Our crews inspect power lines and pipelines that run far from any road. We need a long-range quadcopter inspection drone that flies out, films the fault and comes back.

1. Volume and cost: 60 a year. Aim for a build cost of €6,000 without packs and camera block, and €12,000 for all tooling.
2. Endurance: one hour aloft at cruising speed, on a mean draw of 1,170 W.
3. Supply: the 22.2 V packs that our crews own, as many as it takes. Each is 72 mm wide, 170 mm long and 112 mm high, weighs 2.8 kg, holds 30.6 Ah and has an XT90-S socket. They must be changed in the field without tools.
4. Take-off mass: 10.6 kg.
5. Size: within 1.5 m square over the turning propellers, and 1.0 m high on the ground.
6. Thrust: at least 1.6 times its weight.
7. Camera: our 30x block, 50 mm wide, 60 mm high, 76 mm long plus a 15 mm barrel, 240 g. Keep it steady and level in banks of 30 degrees. It must look 130 degrees to each side, 80 down and 45 up, carry another 0.1 kg at the lens, and stay 80 mm clear of the ground.
8. Link: commands and live HD video over 4G.
9. Safety: if lift fails, it comes down at 8 m/s or less, even with a dead autopilot. One press on the aircraft must cut the drives without software.
10. Conditions: -10 to 40 °C, light rain, and shocks of 2 g in handling and landing.

We are a small aircraft builder with machining, sheet-metal and assembly shops. Our suppliers cover composites, castings, extrusions, plastics of all kinds, printed parts, springs, foam, circuit boards and finishing.

---

**An hour in the air**

1. *Two packs.* Two hold 2 x 30.6 Ah x 22.2 V = 1,359 Wh, and an hour at 1,170 W takes 86% of that. I estimate 12 kg with two. One pack leaves 9.2 kg; if the draw falls with mass to the power 1.5, that is about 785 W, and the pack is flat in 52 minutes. Three packs make 14.8 kg, for which the thrust below is only 1.54 times the weight.

2. *24-inch propellers.* Motors on a 1,000 mm diagonal stand 707 mm apart, so 610 mm discs leave 97 mm between them and span 1,317 mm. With the same gap, 28-inch propellers span 1,519 mm and break the limit. 20-inch ones need about 610/508 = 1.2 times the power, or 1,400 W, and miss the hour. 26-inch ones would fit; I keep that room in reserve.

3. *Direct drive.* A rotor hovers on 30 N at 3,400 rpm and 0.8 N m. The motor is rated at 1.05 N m and peaks at 1.5 N m, where it gives 56 N at 40 A. Each has a 60 A speed controller. The 6 mm shaft runs in two 696 bearings. I estimate that the propeller rocks it with 3.5 N m at speed: 3,500 / 21.2 mm³ = 165 MPa, reversed each turn. So it is 420 stainless, hardened to 50 HRC and ground.

**A stiff frame that the cost aim allows**

4. *Two plates with the arms between them.* Two 1.5 mm plates of 276 mm stand 30 mm apart. Each arm is held at 72 and 128 mm from the centre. Folding arms would add play at the root, and the size limit doesn't ask for them.

5. *Aluminium, not carbon laminate.* Carbon would be lighter. The cost aim decides for 7075 plates, laser-cut, and tubes sawn from stock. The arm is 25 x 0.6 mm tube. At full thrust it bends most at the outer clamp's edge: 56 N x 368 mm / 274 mm³ = 75 MPa.

6. *Loads outside the shell go to the frame.* Two 30 mm square beams run out between the plates. They carry the legs, the antenna mast on one side and the parachute on the other, so the plastic shell bears none of these.

**Heavy packs that change without tools**

7. *A bay hung under the frame.* The packs stand side by side on a floor plate on six posts. A ring in the tub's rim lets the tub's wall take side loads off the posts. The pair is 152 mm wide, and the door at the back 164 x 125 mm. A flared pocket gathers the packs' noses and holds them down. A keeper under a thumb screw stands behind each, and a strap holds its heel.

8. *Formed shells.* Dome, tub and hatch are vacuum-formed ASA. Injection tools for shells 300 mm across would use up the tooling aim at 60 a year. Forming asks for draft, 3 degrees on the tub and 7 on the dome's skirt, and for routed openings.

**A camera that stays level**

9. *Three direct-drive axes under four silicone balls.* Ranges are 150 degrees each way in yaw and 110 in roll and pitch, whose motors share one design of base and so its stops. With 90 in pitch, the downward look toward the raised side would end at 60 degrees in a 30 degree bank, 20 short of the brief. Slip rings would give endless yaw, which nobody asks for. Instead the looms run through hollow shafts, and a finger on each bell meets a stop before it can wind them up.

10. *Balance before torque.* The yaw axis stands 20 mm behind the pitch axis, over the centre of mass of what it turns. The camera sits 9 mm to one side of the roll axis, against the pitch motor. The extra 0.1 kg at the lens, 55 mm ahead, asks 0.1 x 9.81 x 0.055 = 0.054 N m in pitch; the motors are rated at 0.1 and peak at 0.17 N m. A yoke supports the camera on both sides. Two headed pins catch the gimbal if a damper lets go.

**Coming down when lift fails**

11. *A spring-launched parachute.* Four rotors can't spare one. With a drag coefficient of 1.5, a 1.8 m canopy lets 118 N down at √(2 x 118 / (1.225 x 1.5 x 2.54)) = 7.1 m/s. The spring gives 0.62 N/mm x 220 mm = 136 N, and a fuse link rated at 300 N holds it. A gas charge would be smaller, but brings rules for storage and transport. Two eyes on the beams take the bridle. The trigger has its own battery, a fall sensor and an arming key.

12. *One stop loop.* The stop button and a contact in the trigger are both normally closed, in one loop. Open, it cuts the supply to all four controllers and the gimbal through transistors, without the autopilot. In the dome, a hand would reach the button only past propellers turning 97 mm apart. So it faces outward on the leg under the mast, about 260 mm under the blades.

**How the pieces are made**

- Laser-cut sheet: centre, motor, damper and floor plates. The two centre plates share one outline.
- Turned: posts, spacers, motor bases and shafts.
- Milled: clamps, leg brackets, yoke and yaw arm.
- Nylon powder printing: battery pocket, keepers, leg tees, the stop button's panel, launcher lid and gimbal controller cover, which need shapes but no tools.
- Routed phenolic laminate: deck and tub ring.
- Bought: propellers, wound stators and magnet rings, bearings, controllers, autopilot, 4G modem, video encoder, satellite receiver and canopy.

**Cables**

- Three phase leads and a light lead run inside each arm, with rubber bushes at its ends.
- Pack leads go up two of the posts and through rubber-edged windows to the power board.
- The stop button's lead has a steel braid under its rubber, because a break stops the drives. It runs up the strut's inner side under two ties, and in through the dome's seal.
- The autopilot has a 5 V converter of its own. A second one feeds the payload and the autopilot's standby input.

**Assembly and service**

1. Build the motors, then the motor heads on their arms.
2. Stand the lower plate on its posts; lay in beams, clamps and arms; close with the upper plate.
3. Slide in the speed controllers from the rim. They come out the same way.
4. Bolt on leg brackets, mast base and loaded launcher, its safety pin in; clamp in the legs, one with the stop button on it, then the mast.
5. Fit power board and deck.
6. Bolt the gimbal under the floor, then raise the bay onto its posts.
7. Fit packs, hatch and dome; fit the propellers last.

In the field, four thumb screws open the hatch. Four screws free the dome, once the bridle leg taped over its back is peeled off.

**Check against the brief**

1. Volume and cost: not costed yet, so neither aim is shown; parts, labour and tools must be priced for 60 a year before release. Metal stock in place of carbon, formed shells and printed parts serve the aim.
2. One hour at 1,170 W: the energy is there with warm packs, with 14% left, which the cold at -10 °C may use up; the draw and the cold flight are to be tested. Hovering takes about 1,340 W, which empties the packs in 61 minutes, so long hovering shortens the flight.
3. Packs: met. They fit, and hatch, keepers and straps open by hand.
4. Mass 10.6 kg: missed, at an estimated 12 kg. Aluminium is only part of the cause: carbon plates and arms, the first remedy, would save about 0.5 kg. I see no cheap way to lose the other 0.9 kg, so I ask the buyer: carbon at 11.5 kg, or aluminium at 12?
5. Size: met, at 1,317 mm square and about 860 mm high over the lead on the parachute's lid.
6. Thrust: met at the estimated mass, 4 x 56 / 118 = 1.9.
7. Camera: the axes reach every angle, in a 30 degree bank too. There 80 down toward the raised side takes 80 + 30 = 110 degrees of pitch, which the stops allow; the loom twists further, 150 degrees, in the yaw shaft. At 45 up the line of sight passes only about 8 mm under the floor's rim, so the body shades the picture, the legs and the stop button cross it to the sides, and the arms and propellers cross it on the diagonals; in a 30 degree bank the body hides the view 45 up toward the lowered side, so that is missed. Longer legs must let the gimbal hang lower, within the 140 mm of height left; the drop and the struts' added mass and stress are to be worked out. I ask the buyer whether the pilot may turn the nose to the fault and zoom in between the front propellers where legs or arms still hide it, and level out where a bank does. Ground clearance met, about 100 mm in the worst pose. The extra 0.1 kg is within the rated torque. Steadiness is to be tested.
8. 4G link: to be tested.
9. Descent: 7.1 m/s by calculation, and 7.4 m/s in the thinner air at 40 °C, to be tested. Both rest on the assumed drag coefficient of 1.5; if a drop shows less than about 1.3, the canopy must grow. It limits harm but won't spare the legs. Firing with a dead autopilot is to be tested: no command comes from the autopilot then, so the trigger must fire on its own battery and fall sensor. The one-press cut is met: a hand reaches the button from the side, about 260 mm under the blades.
10. Conditions: to be tested. The motors are open, and narrow gaps remain round the arms and beside the beams. If one foot takes the whole 2 g, 236 N x 220 mm / 124 mm³ = 419 MPa in the skid, close to yield at about 500; the strut sees 236 N x 287 mm / 172 mm³ = 394 MPa. I accept a skid that bends first, because it is a plain tube. The struts are only 6% behind it and are to grow longer, and the printed tees, which pass on the same bending, are still to be worked out, so a load test must show that both outlast it.

I have yet to put the lower gimbal and its longer legs into the model below, and won't release it without them.

design.py (build123d, millimetres) builds the pieces and their assembly, and ends with product, the parts list, where each made piece names the folder of its shop programs. Its other words: bodies: what moves as one, the first standing still; joins: how the copies of a body hold; joints: a tree, each at 0 in the pose drawn; cables: drawn only; order: each copy with the way it comes from, and how far; show: about six seconds of the product at work; yearly: how many are made in a year; spec: the ratings, loads, sizes and flows of such a product; drives: what moves each axis; tools: tool points with their payload; balances: it walks, flies, swims or balances; tolerances: datums, sizes and fits that matter, by piece. Part 1 of 4:

FILE: design.py
"""Long-range inspection quadcopter with a three-axis zoom camera and a parachute. The nose points to -y."""
import functools
import math

from build123d import *


# ---------------------------------------------------------------- threads and standard parts
PITCH = {2: 0.4, 2.5: 0.45, 3: 0.5, 4: 0.7}
CLEAR = {2: 2.4, 2.5: 2.9, 3: 3.4, 4: 4.5}
KEY = {2: 1.5, 2.5: 2, 3: 2.5, 4: 3}
CAP_HEAD = {2: 3.8, 2.5: 4.5, 3: 5.5}
BUTTON_HEAD = {2.5: (4.7, 1.4), 3: (5.7, 1.65), 4: (7.6, 2.2)}
SUNK_HEAD = 2.24  # ISO 10642: head diameter over thread diameter
LOCKNUT = {3: (5.5, 2.4, 4)}  # across flats, hexagon, whole height
BEARINGS = {696: (6, 8.9, 15, 5), 688: (8, 10.6, 16, 5), 684: (4, 5.6, 9, 4)}  # bore, inner ring, outside, width
E_CLIPS = {5: (11, 0.7), 7: (14, 0.9)}  # groove: outside, thickness
CLINCH_HOLE, STANDOFF_H = 4.2, 8
PRESS, RING_PRESS, SLIP = 0.03, 0.01, 0.04
SHAFT_PRESS = 0.04  # the motor shafts in their bells, which this fit alone holds square
PILOT_EXTRA = 1  # a tap drill goes this much deeper than the thread
EDGE, PRINT_PLAY = 0.3, 0.35

# ---------------------------------------------------------------- airframe
DIAGONAL = 1000
MOTOR_R = DIAGONAL / 2
ARM_Z = 491
ARM_ANGLES = (225, 315, 45, 135)  # front right, front left, rear left, rear right
HANDS = (1, -1, 1, -1)  # 1 turns anticlockwise from above
ARM_D, TUBE_WALL = 25, 0.6
ARM_START, ARM_L, BUSH_BORE, BUSH_L = 62, 400, 21, 4
SHEET = 1.5

FRAME_D, FRAME_GAP = 276, 30
LOWER_Z, UPPER_Z = ARM_Z - FRAME_GAP / 2 - SHEET, ARM_Z + FRAME_GAP / 2
FRAME_TOP = UPPER_Z + SHEET
ROOT_CLAMPS, ROOT_BOLT_V, ROOT_W = (72, 128), 16, 40
CLAMP_T, CLAMP_GAP, CLAMP_HOLE = 8, 0.1, 3.2  # the halves close on each other when they have squeezed the tube by 0.2, so they can't crush it
DOWEL_D, DOWEL_L, DOWEL_HOLE_D = 3, (6, 4), 3.1  # dowels place the clamps on the plates, and clock each tube and motor head
DOWEL_SEAT_D = DOWEL_D - RING_PRESS
FRAME_EYE_D = 104
LEAD_WINDOW_X, LEAD_WINDOW = 88, (40, 30)
END_WINDOW = [(0, 76), (30, 122), (-30, 122)]
SIDE_WINDOW = [(80, 21), (116, 24), (110, 56)]
ARM_WINDOW = (34, 22)

BEAM_START, BEAM_END, BEAM_WALL = 112, 206, 1
BEAM_BOLT_X, LEG_BOLT_X, BEAM_BOLT_Y = 122, (172, 198), 9
TONGUE_W = 32
SLEEVE_PLAY, EYE_X, EYE_SLEEVE_D = 0.1, 156, 7  # an eye on each beam, outside the dome, takes one leg of the parachute's bridle
EYE_D, EYE_BORE, EYE_COLLAR = 18, 10, (9, 7)  # eye nut M4

TIP_CLAMPS, TIP_BOLT_V, TIP_GAP = (433, 457), 18, 15
HOOP_D, HOOP_FILLET = 29, 2.6
MOTOR_PLATE_W, MOTOR_PLATE_U, MOTOR_PLATE_T = 46, (-72, 40), 3  # the upper plate bears the propeller's rocking moment; the lower is of SHEET
FORK_W, FORK_END, FORK_R, LEAD_NOTCH_W, LEAD_NOTCH_END = 28, -36, 2, 12, -18
MOTOR_POST_U, POST_D = (-21, 34), 6
LIGHT_R = sum(TIP_CLAMPS) / 2
LIGHT_D, LIGHT_SEAT, LIGHT_LEAD_D, COLLAR_V = 8, 15, 5, 20

ESC_AT, ESC_SIZE, ESC_HOLES = (99, 37), (58, 26, 14), 20
ESC_WINDOW_D, ESC_SOCKET_Z = 26, 5.5

# ---------------------------------------------------------------- lift motor, from its mounting face
MOTOR_Z = ARM_Z + TIP_GAP / 2 + MOTOR_PLATE_T
MOTOR_D, MOTOR_PCD = 62, 25
LIFT_BASE_D, LIFT_BASE_H, LIFT_STEP_D, LIFT_BOSS_D, LIFT_BOSS_H = 32, 8.5, 23, 20, 27
LIFT_THREAD, LIFT_WAY_D = 6, 13
LIFT_STATOR_D, LIFT_STATOR_Z, LIFT_STACK, LIFT_TEETH = 55, 10.5, 12, 24
LIFT_RING_Z, LIFT_RING_H, LIFT_RING_BORE, LIFT_POLES = 10, 15, 59, 28
BELL_RIM_Z = LIFT_RING_Z + LIFT_RING_H
BELL_SPIGOT, BELL_MOUTH_D, BELL_HUB_D, BELL_TOP = 2, 56, 25, 33.5
WASHER_T = 1
BELL_CEILING = LIFT_BOSS_H + WASHER_T
SPOKES, SPOKE_W, SPOKE_R = 6, 4, (14.5, 26.5)
LIFT_SEAT_D, PROP_PILOT_D, PROP_PCD = 7, 10, 18  # propeller standard: 10 mm pilot, 2 x M3 on 18
LIFT_GROOVE_D, LIFT_SHAFT_END = 5, -3.5  # DIN 6799 groove
PROP_D, PROP_HUB_D, PROP_HUB_T, PROP_CAP_T, PROP_POSE = 610, 26, 5, 2, 5
# radius, chord, thickness, blade angle, leading edge's place ahead and above the hub's middle
BLADE = [(9, 17, 4, 0, 8.5, -0.4), (22, 21, 4, 5, 10, 0.5), (40, 30, 4, 14, 13, 2.5), (65, 47, 4, 20, 19, 4), (95, 56, 3.8, 18, 22, 4),
         (140, 52, 3.2, 13, 21, 3.5), (190, 43, 2.6, 9.5, 18, 3), (240, 33, 2, 7.5, 14, 2.5), (275, 24, 1.6, 6.5, 9, 2.2), (296, 15, 1.2, 6, 3, 2), (PROP_D / 2, 6, 0.8, 6, -3, 1.8)]

# ---------------------------------------------------------------- dome, tub and batteries
SEAM_Z, LAP = 467, 4  # the dome's skirt laps over the tub's rim, and sheds rain outside it
DOME_R, DOME_Z, DOME_WALL, DOME_DRAFT, DRAFT = 149, 506, 1.1, 7, 3
ARM_NOTCH_W, BEAM_NOTCH_W, BEAM_NOTCH_Z = 28, 38, 512
SEAL_X, SEAL_T, SEAL_H, SEAL_LEAD_Y, SEAL_LEAD_D = 143, 8, 6, 13, 2.4  # foam under the beams' notches, which the dome squeezes
DOME_SCREW_TILT = DOME_DRAFT
BUTTON_D, BUTTON_HOLE_D = 23, 19.25  # 19 mm panel button
ARMING_TILT, ARMING_D, ARMING_HOLE_D, ARMING_L = 40, 12, 12.2, 22  # 12 mm key switch at the back, which arms the parachute
BRACKET_W, BRACKET_TAB_W, BRACKET_BEND_R, BRACKET_PAST = 42, 14, 1.5, 7
FLOOR_Z, FLOOR_D = 317, 304
FLOOR_TOP = FLOOR_Z + SHEET
TUB_D, TUB_WALL, TUB_CORNER, TUB_OPENING_D = 304, 1, 4, 236
BAY_POST_R, BAY_POSTS, BAY_POST_TURN = 132, 6, 30
SPACER_L, RING_T, RING_BORE, RING_PLAY, RING_LUG = 6, 2, 280, 0.3, 12
RING_Z = LOWER_Z - SPACER_L - RING_T
BAY_POST_L, BAY_POST_HOLE_D = RING_Z - FLOOR_TOP, 7
DOOR_W, DOOR_Z, DOOR_CORNER = 164, (7, 132), 9  # the way in for the packs, at the back, with its sill below the pads
HATCH_W, HATCH_Z, HATCH_T, HATCH_SCREW_ANGLE, HATCH_SCREW_Z, HATCH_HOLE_D = 202, (4, 141), 1, 38, (26, 120), 4
NUT_PLATE, HATCH_NUT_H = (24, 8, 0.8), 4
POST_THREAD = 9
PACK_SIZE, PACK_X, PAD_T = (72, 170, 112), 40, 8
PACK_Z = FLOOR_TOP + PAD_T
PACK_SOCKET_Z, PACK_HANDLE_Z, PACK_HANDLE, LEAD_TIE_Z = 45, 85, (56, 26, 14), 410
POCKET_Y, POCKET_L, POCKET_WALL, POCKET_FLARE_L, POCKET_FLARE = -PACK_SIZE[1] / 2, 17, 1.6, 10, 3.5
POCKET_WINDOW, POCKET_STOP_H, POCKET_FOOT, POCKET_RIB_X = (62, 86), 28, (96, 16, 3), (14, 47)
POCKET_SCREWS, POCKET_EAR_D = [(30, -10), (84, 12)], 11
KEEPER_SIZE, KEEPER_X, KEEPER_PEG_X, KEEPER_PEG_D = (26, 14, 16), 23, 9, 4
KEEPER_Y = (PACK_SIZE[1] + KEEPER_SIZE[1]) / 2 + PRINT_PLAY
STRAP_Y, STRAP_W, STRAP_T = 70, 20, 1
FLOOR_WINDOW, FLOOR_WINDOW_Y = (52, 36), 22
VENT_X, VENT_PITCH, VENT_W, VENT_L = 88, 9, 4, 70
SONAR_AT, SONAR_D, SONAR_H, SONAR_STEM = (-130, 0), 24, 11, 12
FLOOR_LEAD_AT, GROMMET_D = (0, 104), 14

# ---------------------------------------------------------------- landing gear
FOOT_D, FOOT_X, FOOT_Y, SKID_Z = 58, 316, 260, 26
SKID_D, SKID_WALL, SKID_PAST = 14, 1, 10
STRUT_D, SPLAY = 20, 16.5
STRUT_SUNK, STRUT_END, SOCKET_L = 11, 9, 36
LEG_L = (LOWER_Z - SKID_Z) / math.cos(math.radians(SPLAY))
STRUT_L = round(LEG_L - STRUT_SUNK - STRUT_END)
LEG_X = FOOT_X - LEG_L * math.sin(math.radians(SPLAY))
LEG_T, LEG_IN, LEG_OUT, LEG_WING, LEG_THREAD = 25, -13, 24, -23, 10
CROSS_BOLT_AT, PINCH_AT = 20, 15
SLIT_W, SLIT_SAW_D, SLIT_SAW_AT = 1.5, 50, (32, 22)
TIE_Z, TIE_W, TIE_T = 444.5, 3, 1
BUTTON_UP, BUTTON_Y, PANEL_X = 240, 28, 12.5  # the stop button looks outward beside the strut under the mast, well below the blades
PANEL_T, PANEL_H, PANEL_END, PANEL_SLEEVE_D = 4, 32, 43, 26
STOP_LEAD_D, STRUT_TIES = 2.4, (300, 370)
TEE_SLEEVE_D, TEE_H, TEE_SKID_D, TEE_L, TEE_GAP = 27, 36, 20, 80, 0.3
TEE_BOLTS, TEE_BOSS_D, TEE_BOSS_H = [(15, 26), (24, 10), (10, -12)], 8, 9
TEE_CROSS_Z, TEE_CROSS_H = 22, 14  # a bolt through tee and strut keeps the skid in line

# ---------------------------------------------------------------- mast and parachute launcher
MOUNT_Z = FRAME_TOP + SPACER_L
MAST_X = -sum(LEG_BOLT_X) / 2
MAST_D, MAST_WALL, MAST_SUNK = 6, 1, 30
MAST_FLANGE_D, MAST_FLANGE_T, MAST_BODY_D, MAST_BODY_H, MAST_NECK_D, MAST_BASE_H = 44, 4, 19, 32, 14, 46
MAST_SET_Z, MAST_HOLLOW = 24, (14, 12)
MAST_LEAD_D, MAST_TIE_Z = 2.4, (640, 700)
ANTENNA_D, ANTENNA_Z, ANTENNA_H, SEAT_T = 82, 764, 11, 2
SEAT_HUB_D, SEAT_HUB_L, ANTENNA_HOLES, ANTENNA_LEAD_X = 12, 12, 20, 10
MAST_L = ANTENNA_Z - SEAT_T - (MOUNT_Z + MAST_BASE_H - MAST_SUNK)

CAN_X, CAN_D, CAN_L = 205, 72, 287
CAN_BORE = CAN_D - 2 * TUBE_WALL
CAN_BASE_D, CAN_BASE_T, CAN_SPIGOT, CAN_PCD, CAN_FLOOR = 74, 8, 12, 60, 4
CAN_PLATE_X, CAN_PLATE, CAN_PLATE_T = 199, (68, 56), 3
LAUNCHER_Z = MOUNT_Z + CAN_PLATE_T
CAN_Z = LAUNCHER_Z + CAN_BASE_T
CAN_SCREW_Z, CAN_THREAD, CAN_LEAD_X, LEAD_HOLE_D = 6, 10, -12, 5
SPRING_D, SPRING_WIRE, SPRING_L, SPRING_FREE, SPRING_COILS = 50, 3, 70, 290, 11  # it pushes until the canopy has left the tube
SPRING_SEAT_D = 53  # the coils widen as they are pressed
PISTON_T, PISTON_L, PISTON_WALL = 4, 21, 1.6
PISTON_Z = LAUNCHER_Z + CAN_FLOOR + SPRING_L
SAFETY_D, SAFETY_HOLE_D, SAFETY_L = 5, 5.1, 75  # a ball-lock pin over the piston, drawn before flight
SAFETY_Z = PISTON_Z + PISTON_T + BUTTON_HEAD[4][1] + 0.3 + SAFETY_D / 2
CANOPY_L, BRIDLE_D = 212, 3
LID_D, LID_Z, LID_H, LID_T = 76, 791, 36, 2
HOOD_REACH, HOOD_W, HOOD_WAY = 49, 14, 8
PLUNGER_D, PLUNGER_IN = 4, 1  # the lid monitor feels the packed canopy through the lid
CATCH_Z, CATCH_D, CATCH, CATCH_RAMP, LID_PLAY = 6, 5.5, 0.8, 28, 0.5  # two pips in the lid click into the canister

# ---------------------------------------------------------------- electronics
BOARD_SIZE, BOARD_CORNER, BOARD_T, BOARD_HOLES = (136, 100), 10, 1.6, (58, 22)
BOARD_Z = UPPER_Z + STANDOFF_H
BOARD_TOP = BOARD_Z + BOARD_T
XT90_PITCH, XT90_SIZE = 11, (10, 21)  # XT90 plug standard
XT60_PITCH, XT60_SIZE, MR60_SIZE = 7.2, (8, 15.5), (8, 20.5)  # XT60 and MR60 plug standards
SOCKET_H, PLUG_H, PLUG_SUNK, SMALL_PLUG_H, SMALL_PLUG_SUNK = 14, 10, 9, 8, 5
INLET_X, INLET_HOLE, PACK_LEAD_D = 57, 5, 5
OUTLET_X, OUTLET_L, OUTLET_PIN_IN, OUTLET_HOLE = 44, 18, 3, 2.8  # the speed controllers' sockets face out at the board's long edges
OUTLET_Y = BOARD_SIZE[1] / 2 - OUTLET_L
BOARD_PLUGS = {"autopilot": (-8, -45), "standby": (8, -45), "encoder": (9, -37), "computer": (-9, 45), "gimbal": (8, 44.5), "stop": (-61, -33), "trigger": (61, 33)}
DECK_D, DECK_T, DECK_FRONT, DECK_POST_R, DECK_POST_L = 230, 2, -92, 100, 40
DECK_Z = FRAME_TOP + DECK_POST_L
DECK_TOP = DECK_Z + DECK_T
DECK_NOTCH_X, DECK_NOTCH_W, DECK_SLOT_X, DECK_SLOT = 46, 40, 29, (92, 8)
PILOT_SIZE, PILOT_PAD_T = (44, 94, 16), 4
# boards on the deck: place, size, hole spacing
COMPUTER = ((0, 80), (85, 56), (58, 49))
MODEM = ((-62, -43), (50, 36), (42, 28))
ENCODER = ((62, -43), (50, 36), (42, 28))
CARD_FEET, CARD_RIM = 5, 10
DECK_WINDOWS = [((0, 0), (18, 56)), ((0, -68), (46, 26))]
TRIGGER_AT, TRIGGER_SIZE = (66, 42), (40, 26, 10)
BACKUP_AT, BACKUP_SIZE, BACKUP_STRAP_W = (-70, 42), (50, 28, 14), 10
AERIAL_AT, AERIAL_H, SMA_D, SMA_HOLE_D = (36, -76), 56, 6.35, 6.5  # SMA bulkhead, 1/4-36

# ---------------------------------------------------------------- gimbal
MOUNT_HOLES = (40, 53)  # gimbal mount: 80 x 106
DAMPER_R, DAMPER_D, DAMPER_NECK_D, DAMPER_LIP_D, DAMPER_GAP = 60, 25, 10, 15, 23
DAMPER_TOP_Z = FLOOR_Z - SPACER_L - SHEET
DAMPER_LOW_Z = DAMPER_TOP_Z - DAMPER_GAP - SHEET
DAMPER_ARM_W, DAMPER_REACH = 26, 81
BOX_SIZE, BOX_WALL, BOX_HOLES = (76, 52, 18), 2, (31, 18)
CONTROLLER_SIZE, CONTROLLER_PLUG_X, CONTROLLER_RISE = (70, 44), 20, 12  # the looms lie in slack loops under the board
DROP_PIN_Y, DROP_HOLE_D, DROP_HEAD, DROP_PLAY = 38, 11, (15, 2), 4  # two headed pins catch the gimbal if a damper lets go
DROP_PIN_L = DAMPER_GAP + SHEET + DROP_PLAY
GIMBAL_Z, YAW_POSE = 174, -25
YAW_RANGE, ROLL_RANGE, PITCH_RANGE, OVERTRAVEL = 150, 110, 110, 3  # the end stops stand so far past the range; roll shares the base, and so the stops, of pitch
YAW_BACK = 20  # the yaw axis stands behind the pitch axis, over the centre of mass of all that it turns

# gimbal motor, from its back face
GM_D, GM_L, GM_BASE_H, GM_PCD, GM_OUT = 48, 24, 9, 41, 7
GM_RECESS_D, GM_RECESS, GM_STEP_D, GM_BOSS_D, GM_BOSS_H, GM_WAY_D = 36, 5.5, 23, 20, 18.5, 14.4
GM_STATOR_D, GM_STATOR_Z, GM_STACK, GM_TEETH = 38, 11, 6, 18
GM_SEAM, GM_BELL_BORE, GM_POLES = 0.6, 45, 24
GM_CEILING = GM_BOSS_H + WASHER_T
GM_SHAFT_BORE, GM_SEAT_D, GM_HEAD_D, GM_HEAD_H, GM_GROOVE_D, GM_SHAFT_END = 6, 9, 11, 1.5, 7, 0.6
GM_MAGNET_D, GM_MAGNET_T = 17, 3  # it stops against the shaft's clip
LOOM_BUSH_BORE, LOOM_BUSH_T = 6.5, 1  # the looms leave the yaw and roll shafts over rubber
GM_BOARD_D, GM_BOARD_BORE, GM_BOARD_T, GM_BOARD_HOLES = 35, 15.5, 1, 13
GM_LEAD_R, GM_LEAD_ANGLE, GM_LEAD_D = 14.5, 325, 3
GM_PLUG_R, GM_PLUG_ANGLES = 12.6, (55, 125)  # flat plugs for the phases and the encoder
FINGER_ANGLE, FINGER_Z, TRACK_D, TRACK_Z, TRACK_CORNER = 12, 7, 44.6, 6.5, 0.8  # end stop: a finger on the bell runs in a track in the base
CAP_T, CAP_ROOM_D, CAP_FLOOR, CAP_BAR_HOLES = 18, 44, 2, (6.5, 17.5)
CAP_BORE_D, CAP_BORE = 5.3, 3  # counterbores for ISO 4762 M2.5 heads
CAP_EDGE_R, CAP_BOSS_D, CAP_CORNER_R = 2, 7, 3.2
BAR_W, BAR_T, BAR_END, BAR_NOSE = 22, 7, 11, 7
GROOVE_W, GROOVE_DEPTH, GROOVE_SAW_D = 6, 4.5, 16
YAW_BEND_R, YOKE_BEND_R = 38, 10
CAMERA_X = 9  # the camera lies to one side of the roll axis, against the weight of the pitch motor
YOKE_BACK, YOKE_RIGHT = 61, CAMERA_X + 40
ROLL_Y = YOKE_BACK + BAR_T + GM_L
YAW_DROP = DAMPER_LOW_Z - GM_L - GIMBAL_Z
PIVOT_LIP, PIVOT_LIP_D, PIVOT_SEAT_D = 1.5, 7.6, BEARINGS[684][2] - RING_PRESS
PIVOT_SHOULDER, PIVOT_THREAD_L, PIVOT_HEAD = (3.98, 10), 7, (7, 3)  # shoulder screw ISO 7379 4 x 10 M3, on which the bearing floats

CASE_W, CASE_H, CASE_L, CASE_SIDE, CASE_ROOF, CASE_CORNER = 64, 76, 84, 2, 1.5, 3
CASE_SCREWS, CASE_POST, CASE_THREAD = (28, 34), 6.5, 7
PITCH_X = CAMERA_X - CASE_W / 2 - GM_L
FRONT_T, LENS_RING_D, LENS_RING_L, WINDOW_D, WINDOW_T, APERTURE_D = 4, 44, 9, 36, 2, 33
ZOOM_SIZE, ZOOM_HOLES, ZOOM_Y, BARREL_L = (50, 76, 60), (16, 30), 3, 15  # set back, to balance the lens ring
FRONT_POCKET, FRONT_POCKET_R, FRONT_SKIN = (56, 68), 8, 1.5
COVER_T, COVER_W, COVER_Z, COVER_SCREWS = 5, 36, (-45, 15), [(14, -28), (14, 0)]
ACCESS_D = 6

UP, DOWN = (Align.CENTER, Align.CENTER, Align.MIN), (Align.CENTER, Align.CENTER, Align.MAX)


def polar(r, angle):
    return r * math.cos(math.radians(angle)), r * math.sin(math.radians(angle))


def ring_of(pcd, count, start=0):
    return [polar(pcd / 2, start + 360 * k / count) for k in range(count)]


def four(x, y):
    return [(x, y), (-x, y), (-x, -y), (x, -y)]


def on_arm(angle, u, v):
    """The point u along an arm and v to its left, seen from above."""
    c, s = polar(1, angle)
    return u * c - v * s, u * s + v * c


def half_section(points):
    """The sketch that a revolve turns, from (diameter, z) corners."""
    with BuildSketch(Plane.XZ) as section:
        Polygon(*[(d / 2, z) for d, z in points], align=None)
    return section.sketch


def tapped(d, depth):
    """A blind thread and the drill's run-out under it."""
    Hole(d / 2, depth)
    Hole((d - PITCH[d]) / 2, depth + PILOT_EXTRA)


ROOT_BOLTS = [on_arm(a, u, s * ROOT_BOLT_V) for a in ARM_ANGLES for u in ROOT_CLAMPS for s in (1, -1)]
ESC_SCREWS = [on_arm(a, ESC_AT[0] + s * ESC_HOLES, h * ESC_AT[1]) for a, h in zip(ARM_ANGLES, HANDS) for s in (1, -1)]
ESC_WINDOWS = [on_arm(a, ESC_AT[0], h * ESC_AT[1]) for a, h in zip(ARM_ANGLES, HANDS)]
BEAM_BOLTS = four(BEAM_BOLT_X, BEAM_BOLT_Y)
LEG_BOLTS = [(x, s * BEAM_BOLT_Y) for x in LEG_BOLT_X for s in (1, -1)]
ROOT_DOWELS = [on_arm(a, u, 0) for a in ARM_ANGLES for u in ROOT_CLAMPS]
EYES = [(EYE_X, 0), (-EYE_X, 0)]
SLEEVES = LEG_BOLTS + [p for p in BEAM_BOLTS if p[0] > 0]
MAST_BOLTS = [(-x, y) for x, y in LEG_BOLTS]
CAN_BOLTS = [(CAN_X + x, y) for x, y in ring_of(CAN_PCD, 4, 45)]
BAY_POST_AT = ring_of(2 * BAY_POST_R, BAY_POSTS, BAY_POST_TURN)
DECK_POST_AT = [polar(DECK_POST_R, a) for a in ARM_ANGLES]
MOTOR_HOLES = ring_of(MOTOR_PCD, 4, 45)
MOTOR_POSTS = [(u, s * TIP_BOLT_V) for u in MOTOR_POST_U for s in (1, -1)]
TIP_BOLTS = [(r - MOTOR_R, s * TIP_BOLT_V) for r in TIP_CLAMPS for s in (1, -1)]
PROP_HOLES = ring_of(PROP_PCD, 2)
DAMPERS, DROP_PINS = ring_of(2 * DAMPER_R, 4), ring_of(2 * DROP_PIN_Y, 2, 90)
POCKET_HOLES = [(s * x, y) for x, y in POCKET_SCREWS for s in (1, -1)]
POCKET_BOLTS, KEEPERS = [(x, POCKET_Y + y) for x, y in POCKET_HOLES], [(s * KEEPER_X, KEEPER_Y) for s in (1, -1)]
GM_HOLES, GM_OUT_HOLES = ring_of(GM_PCD, 4, 45), four(GM_OUT, GM_OUT)
GM_BOARD_SCREWS = ring_of(2 * GM_BOARD_HOLES, 2)
BAR_HOLES = [(s * CAP_BAR_HOLES[0], CAP_BAR_HOLES[1]) for s in (1, -1)]
TEE_HOLES = [(s * y, z) for y, z in TEE_BOLTS for s in (1, -1)]
ZOOM_SCREWS = [(x, y + ZOOM_Y) for x, y in four(*ZOOM_HOLES)]
COVER_HOLES = [(s * y, z) for y, z in COVER_SCREWS for s in (1, -1)]
CARD_SCREWS = [(at[0] + x, at[1] + y) for at, _, (a, b) in (COMPUTER, MODEM, ENCODER) for x, y in four(a / 2, b / 2)]
INLET_PADS, OUTLETS = four(INLET_X, XT90_PITCH / 2), four(OUTLET_X, OUTLET_Y + OUTLET_PIN_IN)
OUTLET_PADS = [(x + s * XT60_PITCH / 2, y) for x, y in OUTLETS for s in (1, -1)]
AERIALS = [(s * AERIAL_AT[0], AERIAL_AT[1]) for s in (-1, 1)]


# ================================================================ frame
def frame_outline():
    """What both centre plates share: a disc with two tongues, its windows and its bolt holes."""
    with BuildSketch() as plate:
        Circle(FRAME_D / 2)
        RectangleRounded(2 * BEAM_END, TONGUE_W, 4)
        fillet([v for v in plate.vertices() if abs(math.hypot(v.X, v.Y) - FRAME_D / 2) < 0.01 and abs(abs(v.Y) - TONGUE_W / 2) < 0.01], 3)
        Circle(FRAME_EYE_D / 2, mode=Mode.SUBTRACT)
        with Locations((LEAD_WINDOW_X, 0), (-LEAD_WINDOW_X, 0)):
            RectangleRounded(*LEAD_WINDOW, 6, mode=Mode.SUBTRACT)
        for corners in [[(x, s * y) for x, y in END_WINDOW[::s]] for s in (1, -1)] + [[(s * x, t * y) for x, y in SIDE_WINDOW[::s * t]] for s, t in four(1, 1)]:
            with BuildSketch(mode=Mode.SUBTRACT) as window:
                Polygon(*corners, align=None)
                fillet(window.vertices(), 4)
        with Locations(*ROOT_BOLTS, *BEAM_BOLTS, *LEG_BOLTS, *MAST_BOLTS):
            Circle(CLEAR[3] / 2, mode=Mode.SUBTRACT)
        with Locations(*ROOT_DOWELS):
            Circle(CLAMP_HOLE / 2, mode=Mode.SUBTRACT)
        with Locations(*EYES):
            Circle(CLEAR[4] / 2, mode=Mode.SUBTRACT)
    return plate.sketch


def make_lower_plate():
    outline = frame_outline()
    with BuildPart() as plate:
        with BuildSketch():
            add(outline)
            with PolarLocations(sum(ROOT_CLAMPS) / 2, 4, ARM_ANGLES[0]):
                RectangleRounded(*ARM_WINDOW, 5, mode=Mode.SUBTRACT)
            with Locations(*ESC_SCREWS, *BAY_POST_AT):
                Circle(CLEAR[3] / 2, mode=Mode.SUBTRACT)
        extrude(amount=SHEET)
    return plate.part


def make_upper_plate():
    outline = frame_outline()
    with BuildPart() as plate:
        with BuildSketch():
            add(outline)
            with Locations(*ESC_WINDOWS):
                Circle(ESC_WINDOW_D / 2, mode=Mode.SUBTRACT)
            with Locations(*DECK_POST_AT):
                Circle(CLEAR[3] / 2, mode=Mode.SUBTRACT)
            with Locations(*four(*BOARD_HOLES)):
                Circle(CLINCH_HOLE / 2, mode=Mode.SUBTRACT)
        extrude(amount=SHEET)
    return plate.part


def make_root_clamp():
    """Half a clamp, lying flat: the tube's axis is z, and the bolts run along y."""
    with BuildPart() as clamp:
        with BuildSketch():
            with Locations((0, CLAMP_GAP)):
                Rectangle(ROOT_W, FRAME_GAP / 2 - CLAMP_GAP, align=(Align.CENTER, Align.MIN))
            Circle(ARM_D / 2, mode=Mode.SUBTRACT)
        extrude(amount=CLAMP_T / 2, both=True)
        with Locations(Plane.XZ), Locations((ROOT_BOLT_V, 0), (-ROOT_BOLT_V, 0)):
            Hole(CLAMP_HOLE / 2)
        with Locations(Plane.XZ):
            Hole(DOWEL_SEAT_D / 2)
    return clamp.part


def make_tip_clamp():
    """Half a clamp: its hoop stands up through the fork of the motor plate, which lies on its ears."""
    with BuildPart() as clamp:
        with BuildSketch() as side:
            Circle(HOOP_D / 2)
            Rectangle(MOTOR_PLATE_W - 2, TIP_GAP)
            fillet([v for v in side.vertices() if abs(math.hypot(v.X, v.Y) - HOOP_D / 2) < 0.01 and v.Y > 1], HOOP_FILLET)
            Circle(ARM_D / 2, mode=Mode.SUBTRACT)
            with Locations((0, CLAMP_GAP)):
                Rectangle(MOTOR_PLATE_W, HOOP_D, align=(Align.CENTER, Align.MAX), mode=Mode.SUBTRACT)
        extrude(amount=CLAMP_T / 2, both=True)
        with Locations(Plane.XZ), Locations((TIP_BOLT_V, 0), (-TIP_BOLT_V, 0)):
            Hole(CLAMP_HOLE / 2)
        with Locations(Plane.XZ):
            Hole(DOWEL_SEAT_D / 2)
    return clamp.part


def tube(d, length, wall=TUBE_WALL):
    with BuildPart() as stock:
        with BuildSketch():
            Circle(d / 2)
            Circle(d / 2 - wall, mode=Mode.SUBTRACT)
        extrude(amount=length)
    return stock.part


def make_arm():
    stock = tube(ARM_D, ARM_L)
    with BuildPart() as arm:
        add(stock)
        with Locations(Plane.XZ.offset(-ARM_D / 2)), Locations((0, LIGHT_R - ARM_START)):  # for the light's lead
            Hole(LIGHT_LEAD_D / 2, ARM_D / 4)
        with Locations(*[Pos(0, 0, r - ARM_START) * Rot(0, 90, 0) for r in (ROOT_CLAMPS[0], TIP_CLAMPS[0])]):  # both pairs are drilled in one jig
            Hole(DOWEL_HOLE_D / 2, ARM_D)
    return arm.part


def tip_plate(thickness):
    back, front = MOTOR_PLATE_U
    with BuildPart() as plate:
        with BuildSketch() as flat:
            with Locations(((back + front) / 2, 0)):
                RectangleRounded(front - back, MOTOR_PLATE_W, 4)
            with Locations((FORK_END - 40, 0)):
                RectangleRounded(80, FORK_W, FORK_R, mode=Mode.SUBTRACT)
            with Locations((LEAD_NOTCH_END - 20, 0)):
                SlotOverall(40, LEAD_NOTCH_W, mode=Mode.SUBTRACT)
            with Locations((front, 0)):
                SlotOverall(44, 24, mode=Mode.SUBTRACT)
            Circle(7, mode=Mode.SUBTRACT)  # room for the shaft's clip
            with Locations(*MOTOR_HOLES, *MOTOR_POSTS, *TIP_BOLTS):
                Circle(CLEAR[3] / 2, mode=Mode.SUBTRACT)
        extrude(amount=thickness)
    return plate.part


def make_motor_plate():
    return tip_plate(MOTOR_PLATE_T)


def make_lower_motor_plate():
    return tip_plate(SHEET)


def make_light_collar():
    """Fills the room between the tip clamps and carries the position light."""
    length = TIP_CLAMPS[1] - TIP_CLAMPS[0] - CLAMP_T - 0.6
    with BuildPart() as collar:
        with BuildSketch():
            Circle(HOOP_D / 2)
            RectangleRounded(TIP_GAP - 0.6, 2 * COLLAR_V, 2)
            Circle((ARM_D + PRINT_PLAY) / 2, mode=Mode.SUBTRACT)
        extrude(amount=length / 2, both=True)
        with Locations(Plane.XZ.offset(-COLLAR_V)):
            Hole((LIGHT_D + PRINT_PLAY) / 2, COLLAR_V - LIGHT_SEAT)
            Hole(LIGHT_LEAD_D / 2, COLLAR_V / 2)
    return collar.part


def post_profile(length, d=POST_D):
    return [(0, 0), (d - 2 * EDGE, 0), (d, EDGE), (d, length - EDGE), (d - 2 * EDGE, length), (0, length)]


def post(length):
    """A pillar with M3 at both ends."""
    with BuildPart() as pillar:
        revolve(half_section(post_profile(length)), Axis.Z)
        if length < 3 * POST_THREAD:
            Hole(3 / 2)
        else:
            with Locations((0, 0, 0), (0, 0, length)):
                tapped(3, POST_THREAD)
    return pillar.part


def make_motor_post():
    return post(TIP_GAP)


def make_deck_post():
    return post(DECK_POST_L)


def make_bay_post():
    return post(BAY_POST_L)


def distance_tube(length, d=POST_D, screw=3):
    with BuildPart() as spacer:
        revolve(half_section(post_profile(length, d)), Axis.Z)
        Hole(CLEAR[screw] / 2)
    return spacer.part


def make_spacer():
    return distance_tube(SPACER_L)


def make_beam_sleeve():
    """Takes a bolt's pull through the hollow beam."""
    return distance_tube(FRAME_GAP)


def make_eye_sleeve():
    return distance_tube(FRAME_GAP, EYE_SLEEVE_D, 4)


def make_controller_spacer():
    return distance_tube(CONTROLLER_RISE)


def make_beam():
    with BuildPart() as beam:
        with BuildSketch(Plane.YZ.offset(BEAM_START)):
            Rectangle(FRAME_GAP, FRAME_GAP)
            Rectangle(FRAME_GAP - 2 * BEAM_WALL, FRAME_GAP - 2 * BEAM_WALL, mode=Mode.SUBTRACT)
        extrude(amount=BEAM_END - BEAM_START)
        with Locations(*SLEEVES):
            Hole((POST_D + SLEEVE_PLAY) / 2, FRAME_GAP)
        with Locations(EYES[0]):
            Hole((EYE_SLEEVE_D + SLEEVE_PLAY) / 2, FRAME_GAP)
    return beam.part


# ================================================================ lift motors
LIFT_BORE, LIFT_RACE_D, LIFT_RACE_W = BEARINGS[696][0], BEARINGS[696][2] - RING_PRESS, BEARINGS[696][3]
LIFT_BASE_OUT = [(LIFT_BASE_D - 2 * EDGE, 0), (LIFT_BASE_D, EDGE), (LIFT_BASE_D, LIFT_BASE_H), (LIFT_STEP_D, LIFT_BASE_H), (LIFT_STEP_D, LIFT_STATOR_Z),
                 (LIFT_BOSS_D - SLIP, LIFT_STATOR_Z), (LIFT_BOSS_D - SLIP, LIFT_BOSS_H - EDGE), (LIFT_BOSS_D - SLIP - 2 * EDGE, LIFT_BOSS_H)]
LIFT_BASE_IN = [(LIFT_RACE_D + 2 * EDGE, LIFT_BOSS_H), (LIFT_RACE_D, LIFT_BOSS_H - EDGE), (LIFT_RACE_D, LIFT_BOSS_H - LIFT_RACE_W), (LIFT_WAY_D, LIFT_BOSS_H - LIFT_RACE_W),
                (LIFT_WAY_D, LIFT_RACE_W), (LIFT_RACE_D, LIFT_RACE_W), (LIFT_RACE_D, EDGE), (LIFT_RACE_D + 2 * EDGE, 0)]
BELL_LIP_Z = BELL_RIM_Z - BELL_SPIGOT
LIFT_BELL_OUT = [(LIFT_RING_BORE - SLIP - 2 * EDGE, BELL_LIP_Z), (LIFT_RING_BORE - SLIP, BELL_LIP_Z + EDGE), (LIFT_RING_BORE - SLIP, BELL_RIM_Z), (MOTOR_D, BELL_RIM_Z),
                 (MOTOR_D, BELL_RIM_Z + 1.5), (BELL_HUB_D, BELL_TOP - 1.5), (BELL_HUB_D, BELL_TOP)]
LIFT_BELL_IN = [(LIFT_SEAT_D, BELL_TOP), (LIFT_SEAT_D, BELL_CEILING), (BELL_HUB_D, BELL_CEILING), (BELL_MOUTH_D, BELL_RIM_Z - 0.5), (BELL_MOUTH_D, BELL_LIP_Z)]
LIFT_CLIP_Z = -WASHER_T - E_CLIPS[LIFT_GROOVE_D][1]
LIFT_SHAFT = [(0, LIFT_SHAFT_END), (LIFT_BORE - 2 * EDGE, LIFT_SHAFT_END), (LIFT_BORE, LIFT_SHAFT_END + EDGE), (LIFT_BORE, LIFT_CLIP_Z - 0.05), (LIFT_GROOVE_D, LIFT_CLIP_Z - 0.05),
              (LIFT_GROOVE_D, -WASHER_T), (LIFT_BORE, -WASHER_T), (LIFT_BORE, BELL_CEILING + 0.2), (LIFT_SEAT_D + SHAFT_PRESS, BELL_CEILING + 1), (LIFT_SEAT_D + SHAFT_PRESS, BELL_TOP),
              (PROP_PILOT_D - SLIP, BELL_TOP), (PROP_PILOT_D - SLIP, BELL_TOP + 3.5), (PROP_PILOT_D - 1, BELL_TOP + 4), (0, BELL_TOP + 4)]


def make_lift_base():
    with BuildPart() as base:
        revolve(half_section(LIFT_BASE_OUT + LIFT_BASE_IN), Axis.Z)
        with Locations(*MOTOR_HOLES):
            tapped(3, LIFT_THREAD)
    return base.part


def bell_windows():
    with BuildSketch() as windows:
        Circle(SPOKE_R[1])
        Circle(SPOKE_R[0], mode=Mode.SUBTRACT)
        with PolarLocations(sum(SPOKE_R) / 2, SPOKES):
            Rectangle(SPOKE_R[1], SPOKE_W, mode=Mode.SUBTRACT)
        fillet(windows.vertices(), 3.2)
    return windows.sketch


def make_lift_bell():
    with BuildPart() as bell:
        revolve(half_section(LIFT_BELL_OUT + LIFT_BELL_IN), Axis.Z)
        extrude(bell_windows(), BELL_TOP, mode=Mode.SUBTRACT)
        with Locations(*PROP_HOLES):
            Hole(3 / 2, 2 * BELL_TOP)
    return bell.part


def make_lift_shaft():
    with BuildPart() as shaft:
        revolve(half_section(LIFT_SHAFT), Axis.Z)
    return shaft.part


def make_prop_cap():
    with BuildPart() as cap:
        with BuildSketch():
            Circle(PROP_HUB_D / 2 + 1)
            Circle(2, mode=Mode.SUBTRACT)
            with Locations(*PROP_HOLES):
                Circle(CLEAR[3] / 2, mode=Mode.SUBTRACT)
        extrude(amount=PROP_CAP_T)
    return cap.part


def aerofoil(r, chord, thick, angle, ahead, above, hand):
    """One blade section, cambered, with its leading edge toward the way it turns."""
    def spot(f, side):
        half = thick * (1.485 * math.sqrt(f) - 0.63 * f - 1.758 * f ** 2 + 1.4215 * f ** 3 - 0.4575 * f ** 4)
        rise = min(angle / 14, 1) * 0.14 * chord * f * (1 - f) + side * half
        c, s = polar(1, angle)
        return hand * (ahead - f * chord * c - rise * s), above - f * chord * s + rise * c

    stations = (1, 0.8, 0.55, 0.3, 0.12, 0.03)
    points = [spot(f, 1) for f in stations] + [spot(0, 0)] + [spot(f, -1) for f in stations[::-1]]
    with BuildSketch(Plane.YZ.offset(r)) as section:
        with BuildLine():
            Spline(*points)
            Line(points[-1], points[0])
        make_face()
    return section.sketch


def make_propeller(hand):
    sections = [aerofoil(*row, hand) for row in BLADE]
    with BuildPart() as prop:
        Cylinder(PROP_HUB_D / 2, PROP_HUB_T)
        blade = loft(sections, mode=Mode.PRIVATE)
        with PolarLocations(0, 2):
            add(blade)
        Hole(PROP_PILOT_D / 2, PROP_HUB_T)
        with Locations(*PROP_HOLES):
            Hole(3.2 / 2, PROP_HUB_T)
    return prop.part


def make_stator(outside, bore, z, stack, teeth):
    """A laminated core with a coil on each tooth."""
    root, tip = bore / 2 + 4, outside / 2 - 1.5
    with BuildPart() as stator:
        with BuildSketch(Plane.XY.offset(z)):
            Circle(outside / 2)
            Circle(tip + 0.5, mode=Mode.SUBTRACT)
            with PolarLocations(outside / 2, teeth, 180 / teeth):
                Rectangle(3, 1.2, mode=Mode.SUBTRACT)
            with PolarLocations((root + tip) / 2, teeth):
                Rectangle(tip - root + 2, 1.6)
            Circle(root - 0.5)
            Circle(bore / 2, mode=Mode.SUBTRACT)
        extrude(amount=stack)
        with BuildSketch(Plane.XY.offset(z - 1.5)):
            Circle(tip)
            Circle(root - 1, mode=Mode.SUBTRACT)
            with PolarLocations((root + tip) / 2, teeth, 180 / teeth):
                Rectangle(tip, 0.8, mode=Mode.SUBTRACT)
        extrude(amount=stack + 3)
    return stator.part


def make_magnet_ring(outside, bore, z, height, stator, poles, free):
    """A steel ring lined with magnets; the top is left free of them for a spigot."""
    with BuildPart() as rotor:
        with BuildSketch(Plane.XY.offset(z)):
            Circle(outside / 2)
            Circle(bore / 2, mode=Mode.SUBTRACT)
        extrude(amount=height)
        with BuildSketch(Plane.XY.offset(z + 1)):
            Circle(bore / 2 + 0.2)
            Circle(stator / 2 + 0.4, mode=Mode.SUBTRACT)
            with PolarLocations(bore / 2, poles):
                Rectangle(8, 1, mode=Mode.SUBTRACT)
        extrude(amount=height - 1 - free)
    return rotor.part


# ================================================================ dome and tub
def dome_section(r, past=0):
    """Half the section of a ball of radius r on a drafted skirt, down to the seam or past it."""
    x, z = polar(r, DOME_DRAFT)
    rim = SEAM_Z - DOME_Z - past
    with BuildSketch(Plane.XZ) as section:
        with BuildLine():
            Polyline((0, r), (0, rim), (x + (z - rim) * math.tan(math.radians(DOME_DRAFT)), rim), (x, z))
            RadiusArc((x, z), (0, r), -r)
        make_face()
    return section.sketch


def make_dome():
    """About the ball's centre."""
    with BuildPart() as dome:
        revolve(dome_section(DOME_R), Axis.Z)
        revolve(dome_section(DOME_R - DOME_WALL), Axis.Z, mode=Mode.SUBTRACT)
        for angle in ARM_ANGLES[:2]:
            with BuildSketch(Plane.YZ.rotated((0, 0, angle))), Locations((0, ARM_Z - DOME_Z - 30)):
                SlotCenterToCenter(60, ARM_NOTCH_W, rotation=90)
            extrude(amount=2 * DOME_R, both=True, mode=Mode.SUBTRACT)
        with Locations((0, 0, BEAM_NOTCH_Z - DOME_Z)):
            Box(4 * DOME_R, BEAM_NOTCH_W, DOME_R, align=DOWN, mode=Mode.SUBTRACT)
        with Locations(*[on_dome(a, DOME_SCREW_TILT, 0) for a in ARM_ANGLES]):
            Hole(CLEAR[3] / 2, 5)
        with Locations(on_dome(90, ARMING_TILT, 0)):
            Hole(ARMING_HOLE_D / 2, 5)
    return dome.part


def make_dome_seal():
    """Lies flat; it stands on a beam with its two notches down, over the leads."""
    with BuildPart() as seal:
        with BuildSketch():
            Rectangle(BEAM_NOTCH_W, SEAL_H, align=(Align.CENTER, Align.MIN))
            with Locations((SEAL_LEAD_Y, 0), (-SEAL_LEAD_Y, 0)):
                SlotCenterToCenter(SEAL_LEAD_D, SEAL_LEAD_D, rotation=90, mode=Mode.SUBTRACT)
        extrude(amount=SEAL_T)
    return seal.part


def on_dome(angle, tilt, centre_z=DOME_Z):
    """A place on the dome's outside, with z along the normal."""
    return Pos(0, 0, centre_z) * Rot(0, 0, angle) * Rot(0, 90 - tilt, 0) * Pos(0, 0, DOME_R)


BRACKET_FACE = math.sqrt((DOME_R - DOME_WALL) ** 2 - (BRACKET_TAB_W / 2) ** 2 - BRACKET_PAST ** 2) - 0.1
BRACKET_ANGLE = 90 + DOME_SCREW_TILT
BRACKET_OUTER_R = BRACKET_BEND_R + SHEET
BRACKET_RISE = FRAME_TOP + BRACKET_OUTER_R - DOME_Z  # the bend's centre above the ball's
BRACKET_BEND_U = (BRACKET_FACE - BRACKET_OUTER_R - BRACKET_RISE * polar(1, DOME_SCREW_TILT)[1]) / polar(1, DOME_SCREW_TILT)[0]
BRACKET_TO_NUT = BRACKET_BEND_U * polar(1, DOME_SCREW_TILT)[1] - BRACKET_RISE * polar(1, DOME_SCREW_TILT)[0]


def bracket_foot():
    """The part of the dome bracket that lies on the frame, along the arm."""
    u = ROOT_CLAMPS[1]
    with BuildSketch() as foot:
        Polygon((u - 5, -BRACKET_W / 2), (u + 5, -BRACKET_W / 2), (BRACKET_BEND_U - 4, -BRACKET_TAB_W / 2), (BRACKET_BEND_U, -BRACKET_TAB_W / 2),
                (BRACKET_BEND_U, BRACKET_TAB_W / 2), (BRACKET_BEND_U - 4, BRACKET_TAB_W / 2), (u + 5, BRACKET_W / 2), (u - 5, BRACKET_W / 2), align=None)
        fillet([v for v in foot.vertices() if v.X < u + 6], 3)
        with Locations((u, ROOT_BOLT_V), (u, -ROOT_BOLT_V)):
            Circle(CLEAR[3] / 2, mode=Mode.SUBTRACT)
    return foot.sketch


def make_dome_bracket():
    with BuildPart() as bracket:
        extrude(bracket_foot(), SHEET)
        end = bracket.faces().sort_by(Axis.X)[-1]
        bend = Axis((BRACKET_BEND_U, 0, BRACKET_OUTER_R), (0, -1, 0))
        revolve(end, bend, BRACKET_ANGLE)
        extrude(end.rotate(bend, BRACKET_ANGLE), BRACKET_TO_NUT + BRACKET_PAST, dir=Vector(1, 0, 0).rotate(bend, BRACKET_ANGLE))
        with Locations(on_dome(0, DOME_SCREW_TILT, DOME_Z - FRAME_TOP)):
            Hole(CLINCH_HOLE / 2, 5)
    return bracket.part


TUB_H = SEAM_Z + LAP - FLOOR_TOP


def tub_r(z, inset=0):
    return TUB_D / 2 - (TUB_H - z) * math.tan(math.radians(DRAFT)) - inset / math.cos(math.radians(DRAFT))


HATCH_SCREWS = [Rot(0, 0, 90 + s * HATCH_SCREW_ANGLE) * Pos(tub_r(z), 0, z) * Rot(0, 90 + DRAFT, 0) for s in (1, -1) for z in HATCH_SCREW_Z]


def tub_section(inset, past=0):
    """Half the section of the tub's outside, or of a surface that lies inset inside it."""
    with BuildSketch(Plane.XZ) as section:
        Polygon((0, inset), (tub_r(inset, inset), inset), (tub_r(TUB_H + past, inset), TUB_H + past), (0, TUB_H + past), align=None)
        fillet([v for v in section.vertices() if v.X > 1 and v.Y < TUB_H / 2], TUB_CORNER - inset)
    return section.sketch


def door_outline():
    with BuildSketch(Plane.XZ) as door, Locations((0, sum(DOOR_Z) / 2)):
        RectangleRounded(DOOR_W, DOOR_Z[1] - DOOR_Z[0], DOOR_CORNER)
    return door.sketch


def make_tub():
    door = door_outline()
    with BuildPart() as tub:
        revolve(tub_section(0), Axis.Z)
        revolve(tub_section(TUB_WALL, 1), Axis.Z, mode=Mode.SUBTRACT)
        Hole(TUB_OPENING_D / 2, 5)
        extrude(door, TUB_D, (0, 1, 0), mode=Mode.SUBTRACT)
        with Locations(*HATCH_SCREWS):
            Hole(CLEAR[3] / 2, 5)
        with Locations(*BAY_POST_AT):
            Hole(BAY_POST_HOLE_D / 2, 5)
        with Locations(SONAR_AT):
            Hole(SONAR_STEM / 2 + 0.25, 5)
    return tub.part


def make_hatch():
    low, high = HATCH_Z
    with BuildPart() as hatch:
        revolve(tub_section(-HATCH_T), Axis.Z)
        revolve(tub_section(0, 1), Axis.Z, mode=Mode.SUBTRACT)
        with Locations((0, TUB_D / 2, low)):
            Box(HATCH_W, TUB_D, high - low, align=UP, mode=Mode.INTERSECT)
        with Locations(*HATCH_SCREWS):
            Hole(HATCH_HOLE_D / 2, 5)
    return hatch.part

def make_tub_ring():
    """Fits in the tub's rim, so that the tub's wall takes the packs' side loads off the posts."""
    with BuildPart() as ring:
        with BuildSketch() as flat:
            Circle(round(tub_r(RING_Z - FLOOR_TOP, TUB_WALL) - RING_PLAY, 1))
            Circle(RING_BORE / 2, mode=Mode.SUBTRACT)
            with PolarLocations(BAY_POST_R + RING_LUG / 2, BAY_POSTS, BAY_POST_TURN):
                SlotCenterToCenter(RING_LUG, RING_LUG)
            fillet([v for v in flat.vertices() if abs(math.hypot(v.X, v.Y) - RING_BORE / 2) < 0.01 and abs(v.Y) > 1], 4)
            with Locations(*BAY_POST_AT):
                Circle(CLEAR[3] / 2, mode=Mode.SUBTRACT)
        extrude(amount=RING_T)
    return ring.part


STRAP_SLOTS = [(x, STRAP_Y) for x in (0, PACK_X + PACK_SIZE[0] / 2 + 1, -PACK_X - PACK_SIZE[0] / 2 - 1)]


def make_floor():
    with BuildPart() as floor:
        with BuildSketch():
            Circle(FLOOR_D / 2)
            with Locations(*four(PACK_X, FLOOR_WINDOW_Y)):
                RectangleRounded(*FLOOR_WINDOW, 6, mode=Mode.SUBTRACT)
            for x, y in STRAP_SLOTS:
                with Locations((x, y)):
                    RectangleRounded(4 if x else 8, STRAP_W + 2, 1, mode=Mode.SUBTRACT)
            with Locations(*[(s * (VENT_X + k * VENT_PITCH), 0) for s in (1, -1) for k in range(3)]):
                SlotOverall(VENT_L, VENT_W, rotation=90, mode=Mode.SUBTRACT)
            with Locations(*BAY_POST_AT, *four(*MOUNT_HOLES), *POCKET_BOLTS):
                Circle(CLEAR[3] / 2, mode=Mode.SUBTRACT)
            with Locations(*KEEPERS):
                Circle(CLINCH_HOLE / 2, mode=Mode.SUBTRACT)
                with GridLocations(2 * KEEPER_PEG_X, 0, 2, 1):
                    Circle(KEEPER_PEG_D / 2 + PRINT_PLAY / 2, mode=Mode.SUBTRACT)
            with Locations(SONAR_AT):
                Circle(SONAR_STEM / 2 + 0.25, mode=Mode.SUBTRACT)
            with Locations(FLOOR_LEAD_AT):
                Circle(GROMMET_D / 2, mode=Mode.SUBTRACT)
        extrude(amount=SHEET)
    return floor.part


def make_battery_pad():
    with BuildPart() as pad:
        with BuildSketch():
            RectangleRounded(PACK_SIZE[0] - 2, PACK_SIZE[1] - 2, 4)
            with Locations(*[(0, s * MOUNT_HOLES[1]) for s in (1, -1)]):
                Circle(5, mode=Mode.SUBTRACT)
        extrude(amount=PAD_T)
    return pad.part


def make_battery_pocket():
    """The packs slide in along -y: the flare gathers their noses, the hoop holds them down, and the wall at y = 0 stops them."""
    half, high, lane = PACK_X + PACK_SIZE[0] / 2 + PRINT_PLAY, PAD_T + PACK_SIZE[2] + PRINT_PLAY, PACK_X - PACK_SIZE[0] / 2 - PRINT_PLAY
    (foot_w, foot_l, foot_t), (ear_x, ear_y), mouth = POCKET_FOOT, POCKET_SCREWS[1], POCKET_L + POCKET_FLARE_L
    with BuildPart() as pocket:
        with BuildSketch():
            RectangleRounded(foot_w, foot_l, 1, align=(Align.CENTER, Align.MAX))
            with Locations((0, ear_y)):
                SlotCenterToCenter(2 * ear_x, POCKET_EAR_D)
            with Locations(*POCKET_HOLES):
                Circle(CLEAR[3] / 2, mode=Mode.SUBTRACT)
        extrude(amount=foot_t)
        for wall, mode in ((POCKET_WALL, Mode.ADD), (0, Mode.SUBTRACT)):
            for y, flare in ((-wall, 0), (POCKET_L, 0), (mouth, POCKET_FLARE)):
                with BuildSketch(Plane.XZ.offset(-y)):
                    Rectangle(2 * (half + wall + flare), high + wall + flare, align=(Align.CENTER, Align.MIN))
            loft(ruled=True, mode=mode)
        with BuildSketch(Plane.XZ), Locations(*[(s * (half + lane) / 2, POCKET_STOP_H + POCKET_WINDOW[1] / 2) for s in (1, -1)]):
            RectangleRounded(*POCKET_WINDOW, 10)
        extrude(amount=POCKET_WALL, mode=Mode.SUBTRACT)
        with BuildSketch(*[Plane.YZ.offset(s * x) for x in POCKET_RIB_X for s in (1, -1)]):
            Polygon((0, foot_t), (0, POCKET_STOP_H), (-POCKET_WALL, POCKET_STOP_H), (1 - foot_l, foot_t), align=None)
        extrude(amount=POCKET_WALL / 2, both=True)
        with BuildSketch():  # a wedge keeps the packs apart
            Polygon((-lane, 0), (lane, 0), (lane, POCKET_L), (1, mouth), (-1, mouth), (-lane, POCKET_L), align=None)
        extrude(amount=POCKET_STOP_H)
    return pocket.part


def make_battery_keeper():
    """Stands behind a pack's heel on two pegs, under a thumb screw."""
    with BuildPart() as keeper:
        Box(*KEEPER_SIZE, align=UP)
        chamfer(keeper.edges().filter_by(Axis.Y).group_by(Axis.Z)[-1], 4)
        with Locations((KEEPER_PEG_X, 0), (-KEEPER_PEG_X, 0)):
            Cylinder(KEEPER_PEG_D / 2, SHEET + 1, align=DOWN)
        chamfer(keeper.edges().group_by(Axis.Z)[0], 0.6)
        Hole(CLEAR[3] / 2)
    return keeper.part


# ================================================================ landing gear
def on_strut(inward, down):
    """(x, z) in the leg bracket of a point so far down the strut and inward of it."""
    c, s = polar(1, SPLAY)
    return down * s - inward * c, -down * c - inward * s


def leg_side():
    """The bracket seen along y; its origin is where the strut's axis meets the frame."""
    x, z = on_strut(0, SOCKET_L)
    mouth = lambda at: (at, z + (at - x) * math.tan(math.radians(SPLAY)))
    with BuildSketch() as side:
        Polygon((LEG_WING, 0), (LEG_WING, -5), (LEG_IN, -18), mouth(LEG_IN), mouth(LEG_OUT), (LEG_OUT, 0), align=None)
        fillet([v for v in side.vertices() if abs(v.Y + 18) < 0.01], 8)
        fillet([v for v in side.vertices() if v.Y < -30], 1)
    return side.sketch


def make_leg_bracket():
    side, (saw_in, saw_down) = leg_side(), SLIT_SAW_AT
    with BuildPart() as bracket:
        extrude(Plane.XZ * side, LEG_T / 2, both=True)
        with Locations(Rot(0, -SPLAY, 0) * Pos(0, 0, -SOCKET_L) * Rot(180, 0, 0)):
            CounterSinkHole(STRUT_D / 2, STRUT_D / 2 + 0.5, SOCKET_L - STRUT_SUNK, 90)
        with BuildSketch(Plane.XZ):
            SlotCenterPoint(on_strut(saw_in, saw_down + 30), on_strut(saw_in, saw_down), SLIT_SAW_D)
        extrude(amount=SLIT_W / 2, both=True, mode=Mode.SUBTRACT)
        with Locations(Plane.XZ), Locations(on_strut(0, CROSS_BOLT_AT), on_strut(PINCH_AT, CROSS_BOLT_AT)):
            Hole(CLEAR[3] / 2)
        with Locations(*[(x - LEG_X, y) for x, y in LEG_BOLTS]):
            tapped(3, LEG_THREAD)
    return bracket.part


STRUT_HOLES = (CROSS_BOLT_AT - STRUT_SUNK, LEG_L - STRUT_SUNK - TEE_CROSS_Z)


def make_strut():
    """Its upper end is at z = 0."""
    stock = tube(STRUT_D, STRUT_L)
    with BuildPart() as strut:
        add(stock)
        with Locations(Plane.XZ), Locations((0, STRUT_HOLES[0])):
            Hole(CLEAR[3] / 2, STRUT_D)
        with Locations(Pos(0, 0, STRUT_HOLES[1]) * Rot(0, 90, 0)):
            Hole(DOWEL_HOLE_D / 2, STRUT_D)
    return strut.part


def make_button_panel():
    """A sleeve round the strut, which stands along z, with a panel beside it from which the stop button looks out along x."""
    with BuildPart() as panel:
        with BuildSketch():
            Circle(PANEL_SLEEVE_D / 2)
            with Locations((PANEL_X, 0)):
                Rectangle(PANEL_T, PANEL_END, align=(Align.MAX, Align.MIN))
            Circle((STRUT_D + PRINT_PLAY) / 2, mode=Mode.SUBTRACT)
        extrude(amount=PANEL_H / 2, both=True)
        fillet(panel.edges().filter_by(Axis.X).group_by(Axis.Y)[-1], 6)
        with Locations(Pos(PANEL_X, BUTTON_Y, 0) * Rot(0, 90, 0)):
            Hole(BUTTON_HOLE_D / 2, PANEL_T + 1)
    return panel.part


def make_skid():
    return tube(SKID_D, 2 * (FOOT_Y + SKID_PAST), SKID_WALL)


def make_tee():
    """Half a tee: the strut stands along z, the skid lies along y, and the bolts along x draw two halves together."""
    with BuildPart() as tee:
        revolve(half_section([(0, 0), (TEE_SKID_D - 1, 0), (TEE_SLEEVE_D, STRUT_END), (TEE_SLEEVE_D, TEE_H - 1), (TEE_SLEEVE_D - 2, TEE_H), (0, TEE_H)]), Axis.Z)
        Cylinder(TEE_SKID_D / 2, TEE_L, rotation=(90, 0, 0))
        with BuildSketch(Plane.YZ):
            Polygon((-TEE_L / 2 + 2, -2), (-11, -14), (11, -14), (TEE_L / 2 - 2, -2), (TEE_L / 2 - 2, 8), (TEE_SLEEVE_D / 2 + 2, TEE_H - 3), (-TEE_SLEEVE_D / 2 - 2, TEE_H - 3), (-TEE_L / 2 + 2, 8), align=None)
        extrude(amount=3.5)
        with BuildSketch(Plane.YZ), Locations(*TEE_HOLES):
            Circle(TEE_BOSS_D / 2)
        extrude(amount=TEE_BOSS_H)
        with BuildSketch(Plane.YZ.offset(TEE_BOSS_H)), Locations(*TEE_HOLES):
            Circle(TEE_BOSS_D / 2 - 0.2)
        extrude(amount=TEE_BOSS_H, mode=Mode.SUBTRACT)
        with BuildSketch(Plane.YZ), Locations((0, TEE_CROSS_Z)):
            Circle(TEE_BOSS_D / 2)
        extrude(amount=TEE_CROSS_H)
        Cylinder(SKID_D / 2, 2 * TEE_L, rotation=(90, 0, 0), mode=Mode.SUBTRACT)
        with Locations((0, 0, LEG_L - STRUT_SUNK - STRUT_L)):
            Cylinder(STRUT_D / 2, TEE_H, align=UP, mode=Mode.SUBTRACT)
        with Locations(Plane.YZ), Locations(*TEE_HOLES):
            Hole(CLEAR[3] / 2)
        with Locations(Plane.YZ), Locations((0, TEE_CROSS_Z)):
            Hole(CLAMP_HOLE / 2)
        split(bisect_by=Plane.YZ.offset(TEE_GAP))
    return tee.part
